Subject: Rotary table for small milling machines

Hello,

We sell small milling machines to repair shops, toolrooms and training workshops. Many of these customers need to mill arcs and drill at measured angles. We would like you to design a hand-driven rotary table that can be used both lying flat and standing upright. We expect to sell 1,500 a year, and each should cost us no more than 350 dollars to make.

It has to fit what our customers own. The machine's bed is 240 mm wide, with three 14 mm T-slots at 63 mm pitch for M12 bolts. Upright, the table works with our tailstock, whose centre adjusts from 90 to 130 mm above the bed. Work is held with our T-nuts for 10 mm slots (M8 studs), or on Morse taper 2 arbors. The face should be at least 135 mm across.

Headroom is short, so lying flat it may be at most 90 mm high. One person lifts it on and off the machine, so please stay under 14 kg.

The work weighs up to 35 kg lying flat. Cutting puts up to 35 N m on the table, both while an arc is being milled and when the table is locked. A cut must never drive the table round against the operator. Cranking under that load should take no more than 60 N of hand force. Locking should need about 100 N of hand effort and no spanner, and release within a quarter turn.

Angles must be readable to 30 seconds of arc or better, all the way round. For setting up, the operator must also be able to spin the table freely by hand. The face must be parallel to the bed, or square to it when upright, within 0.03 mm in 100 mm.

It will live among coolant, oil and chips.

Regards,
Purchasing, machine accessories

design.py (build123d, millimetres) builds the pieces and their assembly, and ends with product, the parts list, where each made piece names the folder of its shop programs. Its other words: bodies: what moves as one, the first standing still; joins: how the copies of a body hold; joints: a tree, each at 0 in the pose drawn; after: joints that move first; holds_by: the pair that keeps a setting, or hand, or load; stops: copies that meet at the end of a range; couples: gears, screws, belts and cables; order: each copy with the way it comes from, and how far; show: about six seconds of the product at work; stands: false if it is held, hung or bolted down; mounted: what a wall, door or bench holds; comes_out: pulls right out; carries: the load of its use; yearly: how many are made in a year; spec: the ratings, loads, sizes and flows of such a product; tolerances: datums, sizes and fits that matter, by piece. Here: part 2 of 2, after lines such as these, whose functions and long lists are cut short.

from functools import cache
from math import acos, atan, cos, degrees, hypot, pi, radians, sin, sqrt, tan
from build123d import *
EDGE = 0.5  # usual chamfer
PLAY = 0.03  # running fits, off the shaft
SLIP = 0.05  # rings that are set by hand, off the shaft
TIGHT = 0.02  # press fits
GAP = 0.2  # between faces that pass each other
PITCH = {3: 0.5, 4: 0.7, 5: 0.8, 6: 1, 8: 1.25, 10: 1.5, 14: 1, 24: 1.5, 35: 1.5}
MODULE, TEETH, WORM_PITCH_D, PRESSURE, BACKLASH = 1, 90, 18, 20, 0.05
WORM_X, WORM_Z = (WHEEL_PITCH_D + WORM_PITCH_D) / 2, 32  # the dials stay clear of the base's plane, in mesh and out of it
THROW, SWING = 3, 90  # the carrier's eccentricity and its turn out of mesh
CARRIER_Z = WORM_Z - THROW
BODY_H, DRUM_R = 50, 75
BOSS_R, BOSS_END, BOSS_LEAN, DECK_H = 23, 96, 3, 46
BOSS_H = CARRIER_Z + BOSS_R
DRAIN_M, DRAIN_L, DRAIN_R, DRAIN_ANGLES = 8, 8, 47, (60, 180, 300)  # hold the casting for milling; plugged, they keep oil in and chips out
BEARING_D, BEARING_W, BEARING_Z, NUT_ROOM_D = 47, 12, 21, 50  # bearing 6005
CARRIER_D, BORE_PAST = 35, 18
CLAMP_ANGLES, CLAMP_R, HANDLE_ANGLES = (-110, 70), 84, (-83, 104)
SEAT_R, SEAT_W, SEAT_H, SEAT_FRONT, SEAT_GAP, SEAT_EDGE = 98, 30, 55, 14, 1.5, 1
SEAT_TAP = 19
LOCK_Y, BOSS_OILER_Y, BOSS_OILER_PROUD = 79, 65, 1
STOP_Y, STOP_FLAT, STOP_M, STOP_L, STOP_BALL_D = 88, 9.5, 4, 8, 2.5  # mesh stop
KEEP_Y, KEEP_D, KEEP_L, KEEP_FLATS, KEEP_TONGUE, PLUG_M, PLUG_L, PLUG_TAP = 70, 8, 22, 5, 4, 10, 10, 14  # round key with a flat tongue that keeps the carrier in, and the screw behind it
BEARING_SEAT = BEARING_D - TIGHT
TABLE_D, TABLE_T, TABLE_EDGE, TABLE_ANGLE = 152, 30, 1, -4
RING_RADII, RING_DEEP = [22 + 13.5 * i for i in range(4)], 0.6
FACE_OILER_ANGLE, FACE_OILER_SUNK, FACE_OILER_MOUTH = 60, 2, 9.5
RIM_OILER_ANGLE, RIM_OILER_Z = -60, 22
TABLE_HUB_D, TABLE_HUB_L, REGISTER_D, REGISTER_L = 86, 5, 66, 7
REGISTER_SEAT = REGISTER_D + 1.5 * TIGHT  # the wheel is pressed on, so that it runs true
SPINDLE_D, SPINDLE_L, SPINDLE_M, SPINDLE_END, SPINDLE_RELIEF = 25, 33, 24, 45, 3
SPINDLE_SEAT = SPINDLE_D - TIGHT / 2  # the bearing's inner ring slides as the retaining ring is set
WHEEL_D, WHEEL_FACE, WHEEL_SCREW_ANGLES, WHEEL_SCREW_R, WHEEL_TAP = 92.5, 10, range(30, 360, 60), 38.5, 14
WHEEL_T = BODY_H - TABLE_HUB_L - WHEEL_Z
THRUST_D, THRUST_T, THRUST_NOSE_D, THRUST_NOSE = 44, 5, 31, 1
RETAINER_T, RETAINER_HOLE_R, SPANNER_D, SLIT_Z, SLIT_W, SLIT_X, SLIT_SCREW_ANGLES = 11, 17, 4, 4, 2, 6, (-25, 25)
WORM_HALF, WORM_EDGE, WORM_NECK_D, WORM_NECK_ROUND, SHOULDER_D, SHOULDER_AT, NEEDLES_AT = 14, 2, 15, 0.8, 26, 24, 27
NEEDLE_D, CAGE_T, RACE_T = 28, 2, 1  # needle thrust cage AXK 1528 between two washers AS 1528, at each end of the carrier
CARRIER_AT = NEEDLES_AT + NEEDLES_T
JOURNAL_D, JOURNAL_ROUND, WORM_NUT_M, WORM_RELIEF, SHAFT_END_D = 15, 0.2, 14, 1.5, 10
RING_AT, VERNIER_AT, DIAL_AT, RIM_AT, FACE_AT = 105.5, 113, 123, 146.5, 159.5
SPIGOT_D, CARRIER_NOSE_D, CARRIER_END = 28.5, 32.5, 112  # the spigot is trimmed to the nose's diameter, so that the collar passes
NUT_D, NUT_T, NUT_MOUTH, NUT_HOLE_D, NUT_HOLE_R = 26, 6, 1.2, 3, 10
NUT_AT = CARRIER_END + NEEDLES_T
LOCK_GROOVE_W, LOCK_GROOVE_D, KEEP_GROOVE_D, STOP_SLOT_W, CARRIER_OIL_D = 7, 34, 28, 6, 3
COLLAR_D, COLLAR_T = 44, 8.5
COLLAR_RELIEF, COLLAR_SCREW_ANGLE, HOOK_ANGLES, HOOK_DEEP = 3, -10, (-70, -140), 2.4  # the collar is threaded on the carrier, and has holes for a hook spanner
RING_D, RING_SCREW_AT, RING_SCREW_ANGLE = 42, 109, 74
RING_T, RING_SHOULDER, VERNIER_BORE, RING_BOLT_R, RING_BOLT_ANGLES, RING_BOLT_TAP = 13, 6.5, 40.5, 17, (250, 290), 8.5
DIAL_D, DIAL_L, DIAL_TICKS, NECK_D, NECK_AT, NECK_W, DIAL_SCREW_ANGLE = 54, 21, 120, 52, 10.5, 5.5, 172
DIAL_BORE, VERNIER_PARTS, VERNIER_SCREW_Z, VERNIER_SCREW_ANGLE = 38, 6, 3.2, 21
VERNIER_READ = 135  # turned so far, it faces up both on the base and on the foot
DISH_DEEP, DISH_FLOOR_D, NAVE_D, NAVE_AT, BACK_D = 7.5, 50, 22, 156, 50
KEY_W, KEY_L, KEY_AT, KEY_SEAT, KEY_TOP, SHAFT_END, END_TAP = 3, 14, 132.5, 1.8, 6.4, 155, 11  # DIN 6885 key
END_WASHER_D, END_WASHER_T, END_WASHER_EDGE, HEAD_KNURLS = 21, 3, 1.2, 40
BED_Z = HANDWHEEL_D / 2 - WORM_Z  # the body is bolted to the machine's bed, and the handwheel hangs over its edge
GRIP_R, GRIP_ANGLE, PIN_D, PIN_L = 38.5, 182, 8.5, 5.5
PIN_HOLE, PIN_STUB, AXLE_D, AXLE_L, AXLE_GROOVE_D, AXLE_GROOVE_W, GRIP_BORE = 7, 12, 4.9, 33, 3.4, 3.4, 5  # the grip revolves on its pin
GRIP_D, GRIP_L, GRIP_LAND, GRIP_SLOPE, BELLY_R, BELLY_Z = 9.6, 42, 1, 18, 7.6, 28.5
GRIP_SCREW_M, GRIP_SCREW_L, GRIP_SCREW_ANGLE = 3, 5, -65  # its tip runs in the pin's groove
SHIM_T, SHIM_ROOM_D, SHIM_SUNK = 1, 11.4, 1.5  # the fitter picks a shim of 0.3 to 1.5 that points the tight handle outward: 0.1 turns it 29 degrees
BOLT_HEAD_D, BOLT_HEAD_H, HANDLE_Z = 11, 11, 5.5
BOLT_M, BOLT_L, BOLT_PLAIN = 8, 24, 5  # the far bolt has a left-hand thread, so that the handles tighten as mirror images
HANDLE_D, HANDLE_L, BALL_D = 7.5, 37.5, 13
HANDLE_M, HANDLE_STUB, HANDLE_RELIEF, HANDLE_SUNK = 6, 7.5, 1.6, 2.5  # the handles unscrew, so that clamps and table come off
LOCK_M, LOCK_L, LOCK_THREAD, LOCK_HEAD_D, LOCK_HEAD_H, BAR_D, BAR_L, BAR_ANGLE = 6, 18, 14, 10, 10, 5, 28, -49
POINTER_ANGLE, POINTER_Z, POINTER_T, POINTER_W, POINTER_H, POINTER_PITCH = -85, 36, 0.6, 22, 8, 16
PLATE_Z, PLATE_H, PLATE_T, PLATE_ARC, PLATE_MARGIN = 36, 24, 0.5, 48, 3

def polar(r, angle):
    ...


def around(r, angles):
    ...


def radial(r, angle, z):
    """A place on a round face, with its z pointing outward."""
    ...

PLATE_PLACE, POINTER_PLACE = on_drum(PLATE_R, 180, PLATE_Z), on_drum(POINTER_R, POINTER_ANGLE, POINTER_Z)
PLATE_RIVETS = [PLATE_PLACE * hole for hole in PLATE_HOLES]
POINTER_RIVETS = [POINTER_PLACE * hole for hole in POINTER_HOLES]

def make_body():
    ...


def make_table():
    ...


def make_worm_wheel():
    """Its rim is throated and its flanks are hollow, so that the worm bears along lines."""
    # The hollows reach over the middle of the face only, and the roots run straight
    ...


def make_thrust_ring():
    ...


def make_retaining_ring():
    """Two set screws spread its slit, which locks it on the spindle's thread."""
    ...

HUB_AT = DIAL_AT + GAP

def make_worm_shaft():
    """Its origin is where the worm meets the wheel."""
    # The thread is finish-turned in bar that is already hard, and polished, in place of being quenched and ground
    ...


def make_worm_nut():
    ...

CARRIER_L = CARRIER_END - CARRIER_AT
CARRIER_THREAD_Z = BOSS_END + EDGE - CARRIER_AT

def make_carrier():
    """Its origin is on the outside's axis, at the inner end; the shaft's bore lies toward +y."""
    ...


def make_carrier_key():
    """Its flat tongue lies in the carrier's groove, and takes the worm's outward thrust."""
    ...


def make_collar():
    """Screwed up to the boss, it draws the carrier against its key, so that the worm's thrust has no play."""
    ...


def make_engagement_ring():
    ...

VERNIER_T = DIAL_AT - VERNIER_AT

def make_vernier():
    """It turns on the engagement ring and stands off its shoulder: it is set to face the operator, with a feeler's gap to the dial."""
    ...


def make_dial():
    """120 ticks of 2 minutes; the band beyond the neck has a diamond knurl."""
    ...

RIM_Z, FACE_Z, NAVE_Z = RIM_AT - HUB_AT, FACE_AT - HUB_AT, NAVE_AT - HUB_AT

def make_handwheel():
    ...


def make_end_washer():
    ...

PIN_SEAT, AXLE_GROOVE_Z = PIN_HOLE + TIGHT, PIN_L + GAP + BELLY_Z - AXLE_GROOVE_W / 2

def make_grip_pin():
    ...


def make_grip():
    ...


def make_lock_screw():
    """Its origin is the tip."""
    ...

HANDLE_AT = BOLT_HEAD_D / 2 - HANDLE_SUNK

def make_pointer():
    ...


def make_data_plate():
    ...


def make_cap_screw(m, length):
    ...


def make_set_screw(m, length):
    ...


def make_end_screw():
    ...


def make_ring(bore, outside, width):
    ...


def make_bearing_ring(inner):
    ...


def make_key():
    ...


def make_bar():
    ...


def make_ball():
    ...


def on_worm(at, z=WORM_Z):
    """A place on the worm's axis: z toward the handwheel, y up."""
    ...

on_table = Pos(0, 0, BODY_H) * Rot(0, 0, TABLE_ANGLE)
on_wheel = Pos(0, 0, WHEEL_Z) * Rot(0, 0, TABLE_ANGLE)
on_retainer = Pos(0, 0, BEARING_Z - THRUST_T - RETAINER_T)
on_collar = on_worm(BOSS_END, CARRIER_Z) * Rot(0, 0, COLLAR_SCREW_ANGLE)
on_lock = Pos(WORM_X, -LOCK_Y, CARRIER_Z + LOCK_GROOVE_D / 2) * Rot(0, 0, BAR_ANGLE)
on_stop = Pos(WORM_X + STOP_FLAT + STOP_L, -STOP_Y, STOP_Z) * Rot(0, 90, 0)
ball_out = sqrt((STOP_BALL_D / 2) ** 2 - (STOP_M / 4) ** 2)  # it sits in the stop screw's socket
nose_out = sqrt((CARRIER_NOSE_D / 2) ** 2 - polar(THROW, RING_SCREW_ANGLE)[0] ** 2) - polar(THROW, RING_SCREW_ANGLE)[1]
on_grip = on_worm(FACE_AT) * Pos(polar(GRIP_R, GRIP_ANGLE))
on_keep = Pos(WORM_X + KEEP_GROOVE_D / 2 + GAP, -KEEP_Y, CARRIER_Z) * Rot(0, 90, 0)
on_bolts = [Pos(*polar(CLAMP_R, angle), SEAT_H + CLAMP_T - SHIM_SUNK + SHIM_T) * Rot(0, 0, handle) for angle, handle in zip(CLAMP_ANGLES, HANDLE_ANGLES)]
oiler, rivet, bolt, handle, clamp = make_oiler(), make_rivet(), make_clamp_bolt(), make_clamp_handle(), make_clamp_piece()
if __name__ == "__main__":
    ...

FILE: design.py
    short_screw, long_screw, wheel_screw, ring_screw = make_set_screw(4, 4), make_set_screw(4, 6), make_cap_screw(5, 30), make_cap_screw(3, 20)
    padded_screw, plug = make_set_screw(4, 4), make_set_screw(DRAIN_M, DRAIN_L)

    cage, race, shim = make_ring(JOURNAL_D + SLIP, NEEDLE_D, CAGE_T), make_ring(JOURNAL_D + GAP, NEEDLE_D, RACE_T), make_ring(BOLT_M + GAP, BOLT_HEAD_D, SHIM_T)
    assembly = Compound(children=[
        Location() * make_body(),  # Body-1
        *[place * Pos(0, 0, EDGE) * Rot(180, 0, 0) * plug for place in around(DRAIN_R, DRAIN_ANGLES)],  # Drain plug, thread sealant
        on_table * make_table(),  # Table-1

        on_table * Pos(*polar(RING_RADII[0], FACE_OILER_ANGLE), TABLE_T - FACE_OILER_SUNK) * oiler,  # Oiler-1
        on_table * radial(TABLE_D / 2 - GAP, RIM_OILER_ANGLE, RIM_OILER_Z) * oiler,  # Oiler-2
        Pos(WORM_X, -BOSS_OILER_Y, BOSS_H + BOSS_OILER_PROUD) * oiler,  # Oiler-3
        on_wheel * make_worm_wheel(),  # Worm wheel-1
        *[on_wheel * place * Rot(180, 0, 0) * wheel_screw for place in around(WHEEL_SCREW_R, WHEEL_SCREW_ANGLES)],  # Wheel screw
        Pos(0, 0, BEARING_Z) * make_bearing_ring(inner=False),  # Bearing outer ring-1
        Pos(0, 0, BEARING_Z) * make_bearing_ring(inner=True),  # Bearing inner ring-1
        Pos(0, 0, BEARING_Z - THRUST_T) * make_thrust_ring(),  # Thrust ring-1
        on_retainer * make_retaining_ring(),  # Retaining ring-1
        *[on_retainer * Pos(polar(RETAINER_HOLE_R, angle)) * Rot(180, 0, 0) * long_screw for angle in SLIT_SCREW_ANGLES],  # Set screw
        on_worm(0) * make_worm_shaft(),  # Worm shaft-1
        *[on_worm(at + z) * race for at in (NEEDLES_AT, CARRIER_END) for z in (0, RACE_T + CAGE_T)],  # Thrust bearing washer
        *[on_worm(at + RACE_T) * cage for at in (NEEDLES_AT, CARRIER_END)],  # Needle thrust bearing
        on_worm(CARRIER_AT, CARRIER_Z) * make_carrier(),  # Carrier-1
        on_worm(NUT_AT) * make_worm_nut(),  # Worm nut-1
        on_worm(NUT_AT) * radial(WORM_NUT_M / 2 + 4, 0, NUT_T / 2) * padded_screw,  # Brass-tipped set screw-1
        on_collar * make_collar(),  # Collar-1
        on_collar * radial((CARRIER_D - PLAY) / 2 + 4, 0, COLLAR_T / 2) * padded_screw,  # Brass-tipped set screw-2
        on_worm(RING_AT) * make_engagement_ring(),  # Engagement ring-1
        on_worm(RING_SCREW_AT) * radial(nose_out + 6, RING_SCREW_ANGLE, 0) * long_screw,  # Set screw-3
        *[on_worm(RING_AT + RING_T) * Pos(polar(RING_BOLT_R, angle)) * ring_screw for angle in RING_BOLT_ANGLES],  # Ring screw
        on_worm(VERNIER_AT) * make_vernier(),  # Vernier ring-1
        on_worm(VERNIER_AT) * radial((VERNIER_BORE - SLIP) / 2 + 6, VERNIER_SCREW_ANGLE, VERNIER_SCREW_Z) * long_screw,  # Set screw-4
        on_worm(HUB_AT) * make_dial(),  # Dial-1
        on_worm(HUB_AT) * radial((DIAL_BORE - SLIP) / 2 + 6, DIAL_SCREW_ANGLE, NECK_AT + NECK_W / 2) * long_screw,  # Set screw-5
        on_worm(0) * radial(SHAFT_END_D / 2 - KEY_SEAT, 0, KEY_AT) * make_key(),  # Key-1
        on_worm(HUB_AT) * make_handwheel(),  # Handwheel-1
        on_worm(NAVE_AT) * make_end_washer(),  # End washer-1
        on_worm(NAVE_AT + END_WASHER_T) * make_end_screw(),  # End screw-1
        on_grip * make_grip_pin(),  # Grip pin-1
        on_grip * Pos(0, 0, PIN_L + GAP) * make_grip(),  # Grip-1
        on_grip * radial(AXLE_GROOVE_D / 2 + GAP + GRIP_SCREW_L, GRIP_SCREW_ANGLE, PIN_L + GAP + BELLY_Z) * make_set_screw(GRIP_SCREW_M, GRIP_SCREW_L),  # Grip screw, thread lock-1
        on_lock * make_lock_screw(),  # Lock screw-1
        on_lock * radial(-BAR_L / 2, 0, LOCK_L + LOCK_HEAD_H / 2) * make_bar(),  # Cross bar-1
        on_stop * make_set_screw(STOP_M, STOP_L),  # Mesh stop screw-1
        on_stop * Pos(0, 0, ball_out) * make_ball(),  # Ball-1
        on_stop * Pos(0, 0, ball_out + STOP_BALL_D / 2 + 4) * short_screw,  # Locking screw-1
        on_keep * make_carrier_key(),  # Carrier key-1
        on_keep * Pos(0, 0, KEEP_L + PLUG_L) * make_set_screw(PLUG_M, PLUG_L),  # Key screw, thread lock-1
        *[Rot(0, 0, angle) * Pos(CLAMP_R, 0, SEAT_H) * clamp for angle in CLAMP_ANGLES],  # Clamp piece
        *[place * Pos(0, 0, -SHIM_T) * shim for place in on_bolts],  # Clamp shim
        on_bolts[0] * bolt,  # Clamp bolt-1
        on_bolts[1] * bolt,  # Left-hand clamp bolt-1
        *[place * radial(HANDLE_AT, 0, HANDLE_Z) * handle for place in on_bolts],  # Clamp handle
        POINTER_PLACE * make_pointer(),  # Pointer-1
        PLATE_PLACE * make_data_plate(),  # Data plate-1
        *[place * Pos(0, 0, POINTER_T) * rivet for place in POINTER_RIVETS],  # Drive rivet
        *[place * Pos(0, 0, PLATE_T) * rivet for place in PLATE_RIVETS],  # Drive rivet
    ])
    assembly.position = (0, 0, BED_Z)

def made(folder, material, finish, *threads):
    """Each thread is (male, diameter, from, to)."""
    return {"folder": folder, "material": material, "finish": finish,
            "threads": [{"male": male, "d": m, "pitch": PITCH[m], "from": list(a), "to": list(b)} for male, m, a, b in threads]}


def copies(name, *numbers):
    return [f"{name}-{n}" for n in numbers]


def put(way, travel, *names, **more):
    return {"put": [name if name[-1].isdigit() or name[0] == "@" else name + "-1" for name in names], "from": list(way), "travel": travel, **more}


def across_worm(angle):
    x, z = polar(1, angle)
    return x, 0, z


IRON, STEEL, TOUGH, SATIN, BLACK = "cast iron", "free-cutting steel 11SMnPb30", "alloy steel 42CrMo4", "satin chrome", "blackened steel"
ABOVE, BELOW, FRONT, RIGHT = (0, 0, 1), (0, 0, -1), (0, -1, 0), (1, 0, 0)
BOLT_XY = [polar(CLAMP_R, angle) for angle in CLAMP_ANGLES]
BOLT_THREADS = (True, BOLT_M, (0, 0, -BOLT_L), (0, 0, -BOLT_PLAIN)), (False, HANDLE_M, (HANDLE_AT, 0, HANDLE_Z), (-BOLT_HEAD_D / 2, 0, HANDLE_Z))
HANDLE_SWEEP = degrees(acos(((TABLE_D + BALL_D) ** 2 / 4 - CLAMP_R**2 - HANDLE_L**2) / (2 * CLAMP_R * HANDLE_L)))  # from straight out until the ball meets the table
NEAR_FREE, FAR_FREE = [round(HANDLE_SWEEP - hand * (handle - seat), 1) for hand, handle, seat in zip((1, -1), HANDLE_ANGLES, CLAMP_ANGLES)]
LOCK_OUT = 360 * (BOSS_R - LOCK_GROOVE_D / 2) / PITCH[LOCK_M]
UNCLAMPED = {"near clamp": 45, "far clamp": 45}

product = {
    "name": "Horizontal and vertical rotary table, 152 mm",
    "yearly": 1500,
    "pieces": {
        # Base, foot, both ring faces and the table's face are ground, parallel and square within 0.01 in 100
        "Body": made("body", IRON, "dark grey paint", *[(False, BOLT_M, (*xy, SEAT_H), (*xy, SEAT_H - SEAT_TAP)) for xy in BOLT_XY],
                     (False, LOCK_M, (WORM_X, -LOCK_Y, BOSS_H), (WORM_X, -LOCK_Y, CARRIER_Z + CARRIER_D / 2))),
        "Table": made("table", IRON, "steel", (True, SPINDLE_M, (0, 0, -SPINDLE_END), (0, 0, -SPINDLE_L - SPINDLE_RELIEF))),
        "Worm wheel": made("worm_wheel", "phosphor bronze", "bronze"),  # hard-drawn CuSn8, with a yield of 300 MPa or more
        "Thrust ring": made("thrust_ring", STEEL, BLACK),
        "Retaining ring": made("retaining_ring", STEEL, BLACK, (False, SPINDLE_M, (0, 0, 0), (0, 0, RETAINER_T))),
        "Worm shaft": made("worm_shaft", "wear steel 450 HB", "steel", (True, WORM_NUT_M, (0, 0, NUT_AT + WORM_RELIEF), (0, 0, HUB_AT))),  # bar that is sold hardened and tempered to 45 HRC
        "Worm nut": made("worm_nut", STEEL, BLACK, (False, WORM_NUT_M, (0, 0, 0), (0, 0, NUT_T))),
        "Carrier": made("carrier", IRON, "cast iron", (True, CARRIER_D, (0, 0, RING_AT - CARRIER_AT), (0, 0, CARRIER_THREAD_Z))),
        "Carrier key": made("carrier_key", "steel C45", "steel"),
        "Collar": made("collar", STEEL, BLACK, (False, CARRIER_D, (0, 0, 0), (0, 0, COLLAR_T))),
        "Engagement ring": made("engagement_ring", STEEL, SATIN),
        "Vernier ring": made("vernier", STEEL, SATIN),
        "Dial": made("dial", STEEL, SATIN),
        "Handwheel": made("handwheel", IRON, SATIN),
        "End washer": made("end_washer", STEEL, BLACK),
        "Grip pin": made("grip_pin", TOUGH, SATIN),
        "Grip": made("grip", STEEL, SATIN),
        "Lock screw": made("lock_screw", STEEL, BLACK, (True, LOCK_M, (0, 0, 0), (0, 0, LOCK_THREAD))),
        "Clamp piece": made("clamp_piece", "steel C45", SATIN),
        "Clamp bolt": made("clamp_bolt", STEEL, SATIN, *BOLT_THREADS),
        "Left-hand clamp bolt": made("clamp_bolt_left", STEEL, SATIN, *BOLT_THREADS),
        "Clamp handle": made("clamp_handle", TOUGH, SATIN, (True, HANDLE_M, (0, 0, -HANDLE_STUB), (0, 0, -HANDLE_RELIEF))),
        "Pointer": made("pointer", "stainless steel 304", "stainless steel"),
        "Data plate": made("data_plate", "aluminium 5052-H32", "aluminium"),
        "Bearing outer ring": {"bought": "BEARING 6005"},  # 6005-RS, with its seal toward the base
        "Bearing inner ring": {"bought": "BEARING 6005"},
        "Needle thrust bearing": {"bought": "needle thrust cage AXK 1528", "material": "bearing steel 100Cr6", "finish": "steel", "grams": 4},
        "Thrust bearing washer": {"bought": "hardened thrust washer AS 1528", "material": "bearing steel 100Cr6", "finish": "steel", "grams": 3},
        "Clamp shim": {"bought": "shim ring 8.2x11x1", "material": "spring steel", "finish": "steel", "grams": 0.3},
        "Wheel screw": {"bought": "ISO4762 M5x30"},
        "Ring screw": {"bought": "ISO4762 M3x20"},
        "End screw": {"bought": "ISO4762 M6x12", "finish": BLACK},
        "Set screw": {"bought": "ISO4026 M4x6", "finish": BLACK},
        "Brass-tipped set screw": {"bought": "set screw with brass pad M4x4", "material": "steel", "finish": BLACK, "grams": 0.3,
                                   "threads": [{"male": True, "d": 4, "pitch": PITCH[4], "from": [0, 0, 0], "to": [0, 0, -4]}]},
        "Grip screw, thread lock": {"bought": "ISO4026 M3x5", "finish": "zinc steel"},
        "Mesh stop screw": {"bought": "ISO4026 M4x8", "finish": BLACK},
        "Locking screw": {"bought": "ISO4026 M4x4", "finish": BLACK},
        "Ball": {"bought": "BALL 2.5"},
        "Key screw, thread lock": {"bought": "ISO4026 M10x10", "finish": BLACK},
        "Drain plug, thread sealant": {"bought": "ISO4026 M8x8", "finish": BLACK},
        "Cross bar": {"bought": "ISO2338 5x28"},
        "Key": {"bought": "parallel key DIN 6885 A 3x3x14", "material": "steel C45", "finish": "steel", "grams": 1},
        "Oiler": {"bought": "press-in ball oiler 6x6", "material": "steel", "finish": "zinc steel", "grams": 0.5},
        "Drive rivet": {"bought": "round head grooved drive rivet ISO 8746 2x6", "material": "steel", "finish": "zinc steel", "grams": 0.2},
    },
    "bodies": {
        "frame": ["Body-1"],
        "table": ["Table-1", "Oiler-1", "Oiler-2", "Worm wheel-1", *copies("Wheel screw", *range(1, 7)), "Bearing inner ring-1", "Thrust ring-1", "Retaining ring-1", *copies("Set screw", 1, 2)],
        "carrier": ["Carrier-1", "Collar-1", "Brass-tipped set screw-2", "Engagement ring-1", *copies("Ring screw", 1, 2), "Set screw-3", *copies("Thrust bearing washer", 2, 3)],
        "vernier": ["Vernier ring-1", "Set screw-4"],
        "worm": ["Worm shaft-1", *copies("Thrust bearing washer", 1, 4), *copies("Needle thrust bearing", 1, 2), "Worm nut-1", "Brass-tipped set screw-1", "Key-1", "Handwheel-1", "End washer-1", "End screw-1", "Grip pin-1"],
        "grip": ["Grip-1", "Grip screw, thread lock-1"],
        "dial": ["Dial-1", "Set screw-5"],
        "lock screw": ["Lock screw-1", "Cross bar-1"],
        "near bolt": ["Clamp bolt-1", "Clamp handle-1"],
        "far bolt": ["Left-hand clamp bolt-1", "Clamp handle-2"],
    },
    "joins": [["Oiler-1", "Table-1", "press"], ["Oiler-2", "Table-1", "press"], ["Oiler-3", "Body-1", "press"], ["Bearing outer ring-1", "Body-1", "press"], ["Worm wheel-1", "Table-1", "press"],
              ["Grip pin-1", "Handwheel-1", "press"], ["Cross bar-1", "Lock screw-1", "press"], ["Key-1", "Worm shaft-1", "press"], *[[rivet, "Body-1", "press"] for rivet in copies("Drive rivet", *range(1, 7))],
              ["Grip screw, thread lock-1", "Grip-1", "glue"]],
    "joints": [
        {"name": "table", "type": "hinge", "on": "frame", "moves": "table", "at": [0, 0, BED_Z + WORM_Z], "axis": ABOVE, "holds_by": ["Clamp piece-1", "Table-1"]},  # both clamps and the worm hold it
        {"name": "disengage", "type": "hinge", "on": "frame", "moves": "carrier", "at": [WORM_X, -LOCK_Y, BED_Z + CARRIER_Z], "axis": [0, 1, 0], "range": [0, SWING],
         "after": {"lock": 180}, "holds_by": ["Lock screw-1", "Carrier-1"]},
        {"name": "handwheel", "type": "hinge", "on": "carrier", "moves": "worm", "at": [WORM_X, 0, BED_Z + WORM_Z], "axis": [0, 1, 0], "after": UNCLAMPED},
        {"name": "grip", "type": "hinge", "on": "worm", "moves": "grip", "at": list(on_worm(FACE_AT + PIN_L + BELLY_Z).position + Vector(*across_worm(GRIP_ANGLE)) * GRIP_R + (0, 0, BED_Z)), "axis": [0, 1, 0], "holds_by": "hand"},
        {"name": "vernier", "type": "hinge", "on": "carrier", "moves": "vernier", "at": [WORM_X, -VERNIER_AT - VERNIER_SCREW_Z, BED_Z + WORM_Z], "axis": FRONT, "holds_by": ["Set screw-4", "Engagement ring-1"]},
        {"name": "zero", "type": "hinge", "on": "worm", "moves": "dial", "at": [WORM_X, -HUB_AT - DIAL_L / 2, BED_Z + WORM_Z], "axis": [0, 1, 0], "holds_by": ["Set screw-5", "Handwheel-1"]},
        {"name": "lock", "type": "screw", "on": "frame", "moves": "lock screw", "at": [WORM_X, -LOCK_Y, BED_Z + BOSS_H], "axis": ABOVE, "pitch": PITCH[LOCK_M], "range": [0, LOCK_OUT], "comes_out": True},
        {"name": "near clamp", "type": "screw", "on": "frame", "moves": "near bolt", "at": [*BOLT_XY[0], BED_Z + SEAT_H], "axis": ABOVE, "pitch": PITCH[BOLT_M], "range": [0, NEAR_FREE]},
        {"name": "far clamp", "type": "screw", "on": "frame", "moves": "far bolt", "at": [*BOLT_XY[1], BED_Z + SEAT_H], "axis": BELOW, "pitch": -PITCH[BOLT_M], "range": [0, FAR_FREE]},
    ],
    "stops": [{"joint": joint, "at": at, "between": between} for joint, at, *between in (
        ("disengage", 0, "Carrier-1", "Mesh stop screw-1"), ("disengage", SWING, "Carrier-1", "Mesh stop screw-1"), ("lock", 0, "Lock screw-1", "Carrier-1"),
        ("near clamp", 0, "Clamp bolt-1", "Clamp shim-1"), ("near clamp", NEAR_FREE, "Clamp handle-1", "Table-1"),
        ("far clamp", 0, "Left-hand clamp bolt-1", "Clamp shim-2"), ("far clamp", FAR_FREE, "Clamp handle-2", "Table-1"))],
    # The couple holds while the worm is in mesh; with the worm swung out, the table turns by hand
    "couples": [{"follows": "table", "drive": "handwheel", "ratio": -1 / TEETH, "between": ["Worm wheel-1", "Worm shaft-1"]}],
    "order": [
        {"group": "table", "steps": [{"put": ["Table-1"]}, put(ABOVE, 20, "Oiler-1"), put((*polar(1, TABLE_ANGLE + RIM_OILER_ANGLE), 0), 20, "Oiler-2"),
                                     put(BELOW, 50, "Worm wheel"), put(BELOW, 50, *copies("Wheel screw", *range(1, 7)))]},
        {"group": "worm", "steps": [{"put": ["Worm shaft-1"]},
                                    *[put(FRONT, 140, name) for name in ("Thrust bearing washer-1", "Needle thrust bearing-1", "Thrust bearing washer-2", "Carrier")],
                                    put(FRONT, 70, "Collar"),  # its thread does not pass over the outer washers
                                    *[put(FRONT, 50, name) for name in ("Thrust bearing washer-3", "Needle thrust bearing-2", "Thrust bearing washer-4", "Worm nut")],
                                    put(RIGHT, 15, "Brass-tipped set screw-1"), put(RIGHT, 15, "Key")]},  # worm, wheel and needles are greased
        {"put": ["Body-1"]},
        put(ABOVE, 40, "Oiler-3"),
        put(BELOW, 15, *copies("Drain plug, thread sealant", 1, 2, 3)),
        put((*polar(1, POINTER_ANGLE), 0), 30, "Pointer"),
        put((-1, 0, 0), 40, "Data plate"),
        *[put(Plane(place).z_dir, 30, f"Drive rivet-{i + 1}") for i, place in enumerate(POINTER_RIVETS + PLATE_RIVETS)],
        put(BELOW, 40, "Bearing outer ring", "Bearing inner ring"),
        put(ABOVE, 80, "@table"),
        put(BELOW, 30, "Thrust ring"),
        put(BELOW, 25, "Retaining ring"),
        put(BELOW, 25, "Set screw-1", "Set screw-2"),
        put(FRONT, 125, "@worm", turn={"at": [WORM_X, 0, BED_Z + CARRIER_Z], "axis": [0, 1, 0], "angle": SWING}),
        put(RIGHT, 40, "Carrier key"),
        put(RIGHT, 20, "Key screw, thread lock"),
        put(RIGHT, 40, "Mesh stop screw"),

        put(RIGHT, 40, "Ball"),
        put(RIGHT, 40, "Locking screw"),
        put(across_worm(COLLAR_SCREW_ANGLE), 20, "Brass-tipped set screw-2"),  # once the collar is screwed up to the boss
        put(FRONT, 60, "Engagement ring"),
        put(FRONT, 60, "Ring screw-1", "Ring screw-2"),
        put(across_worm(RING_SCREW_ANGLE), 20, "Set screw-3"),
        put(FRONT, 50, "Vernier ring"),
        put(across_worm(VERNIER_SCREW_ANGLE), 20, "Set screw-4"),
        {"group": "handwheel", "steps": [{"put": ["Handwheel-1"]}, put(FRONT, 15, "Grip pin"), put((0, 1, 0), 30, "Dial"), put(across_worm(DIAL_SCREW_ANGLE), 20, "Set screw-5"),
                                         put(FRONT, 40, "Grip"), put(across_worm(GRIP_SCREW_ANGLE), 10, "Grip screw, thread lock")]},
        put(FRONT, 40, "@handwheel"),
        put(FRONT, 15, "End washer"),
        put(FRONT, 20, "End screw"),
        {"group": "lock screw", "steps": [{"put": ["Lock screw-1"]}, put((*polar(1, BAR_ANGLE), 0), 30, "Cross bar")]},
        put(ABOVE, 45, "@lock screw"),
        *[put((*polar(1, angle), 0), 35, f"Clamp piece-{i + 1}") for i, angle in enumerate(CLAMP_ANGLES)],
        put(ABOVE, 20, "Clamp shim-1", "Clamp shim-2"),
        put(ABOVE, 45, "Clamp bolt", "Left-hand clamp bolt"),
        *[put((*polar(1, angle), 0), 25, f"Clamp handle-{i + 1}") for i, angle in enumerate(HANDLE_ANGLES)],
    ],
    "show": [{"move": {**UNCLAMPED, "vernier": VERNIER_READ}, "seconds": 0.7}, {"move": {"handwheel": 2700, "grip": -2700}, "seconds": 4, "steady": True}, {"move": {"near clamp": 0, "far clamp": 0}, "seconds": 0.5},
             {"move": {"lock": 180}, "seconds": 0.5}, {"move": {"disengage": SWING}, "seconds": 0.8}],
    "stands": False,
    "mounted": ["Body-1"],
    "tolerances": {piece: {"general": "ISO 2768-mK", "features": [{"at": at, "size": size} for at, size in fits]} for piece, fits in {
        "Body": [([WORM_X, -STOP_Y, CARRIER_Z + CARRIER_D / 2], "H7"), ([BEARING_SEAT / 2, 0, BEARING_Z + BEARING_W / 2], "H6"), ([WORM_X + BOSS_R, -KEEP_Y, CARRIER_Z + KEEP_D / 2], "H7")],
        "Table": [([REGISTER_SEAT / 2, 0, -TABLE_HUB_L - REGISTER_L / 2], "h5"), ([SPINDLE_SEAT / 2, 0, BEARING_Z + BEARING_W / 2 - BODY_H], "js5")],
        "Worm wheel": [([REGISTER_D / 2, 0, WHEEL_T / 2], "H6")],
        "Worm shaft": [([(JOURNAL_D - PLAY) / 2, 0, KEEP_Y], "h6"), ([-(SHAFT_END_D - TIGHT) / 2, 0, KEY_AT], "js7")],
        "Carrier": [([0, (CARRIER_D - PLAY) / 2, CARRIER_L / 4], "js6"), ([0, THROW + JOURNAL_D / 2, CARRIER_L / 4], "H7"), ([0, THROW - (SPIGOT_D - SLIP) / 2, CARRIER_L - 3], "h8")],
        "Carrier key": [([(KEEP_D - PLAY) / 2, 0, KEEP_L / 2], "js7")],
        "Engagement ring": [([-SPIGOT_D / 2, 0, RING_T / 2], "H8"), ([-(VERNIER_BORE - SLIP) / 2, 0, RING_T - 3], "js8")],
        "Vernier ring": [([-VERNIER_BORE / 2, 0, VERNIER_T / 2], "H8")],
        "Dial": [([DIAL_BORE / 2, 0, DIAL_L / 2], "H8")],
        "Handwheel": [([-SHAFT_END_D / 2, 0, DIAL_L], "H7"), ([(DIAL_BORE - SLIP) / 2, 0, DIAL_L / 2], "js8"), ([*polar(GRIP_R, GRIP_ANGLE), FACE_Z - PIN_STUB / 2], "H7")],
        "Grip pin": [([PIN_SEAT / 2, 0, -PIN_STUB / 2], "js5")]}.items()},
    "carries": [{"on": ["Table-1"], "newtons": 400}],
    "spec": {"grams": 12000, "loads": [{"joint": "table", "newton_metres": 40}],
             "work": [{"drive": "handwheel", "by": "hand", "out": "table", "travel": 4, "newtons": 40000}]},
}
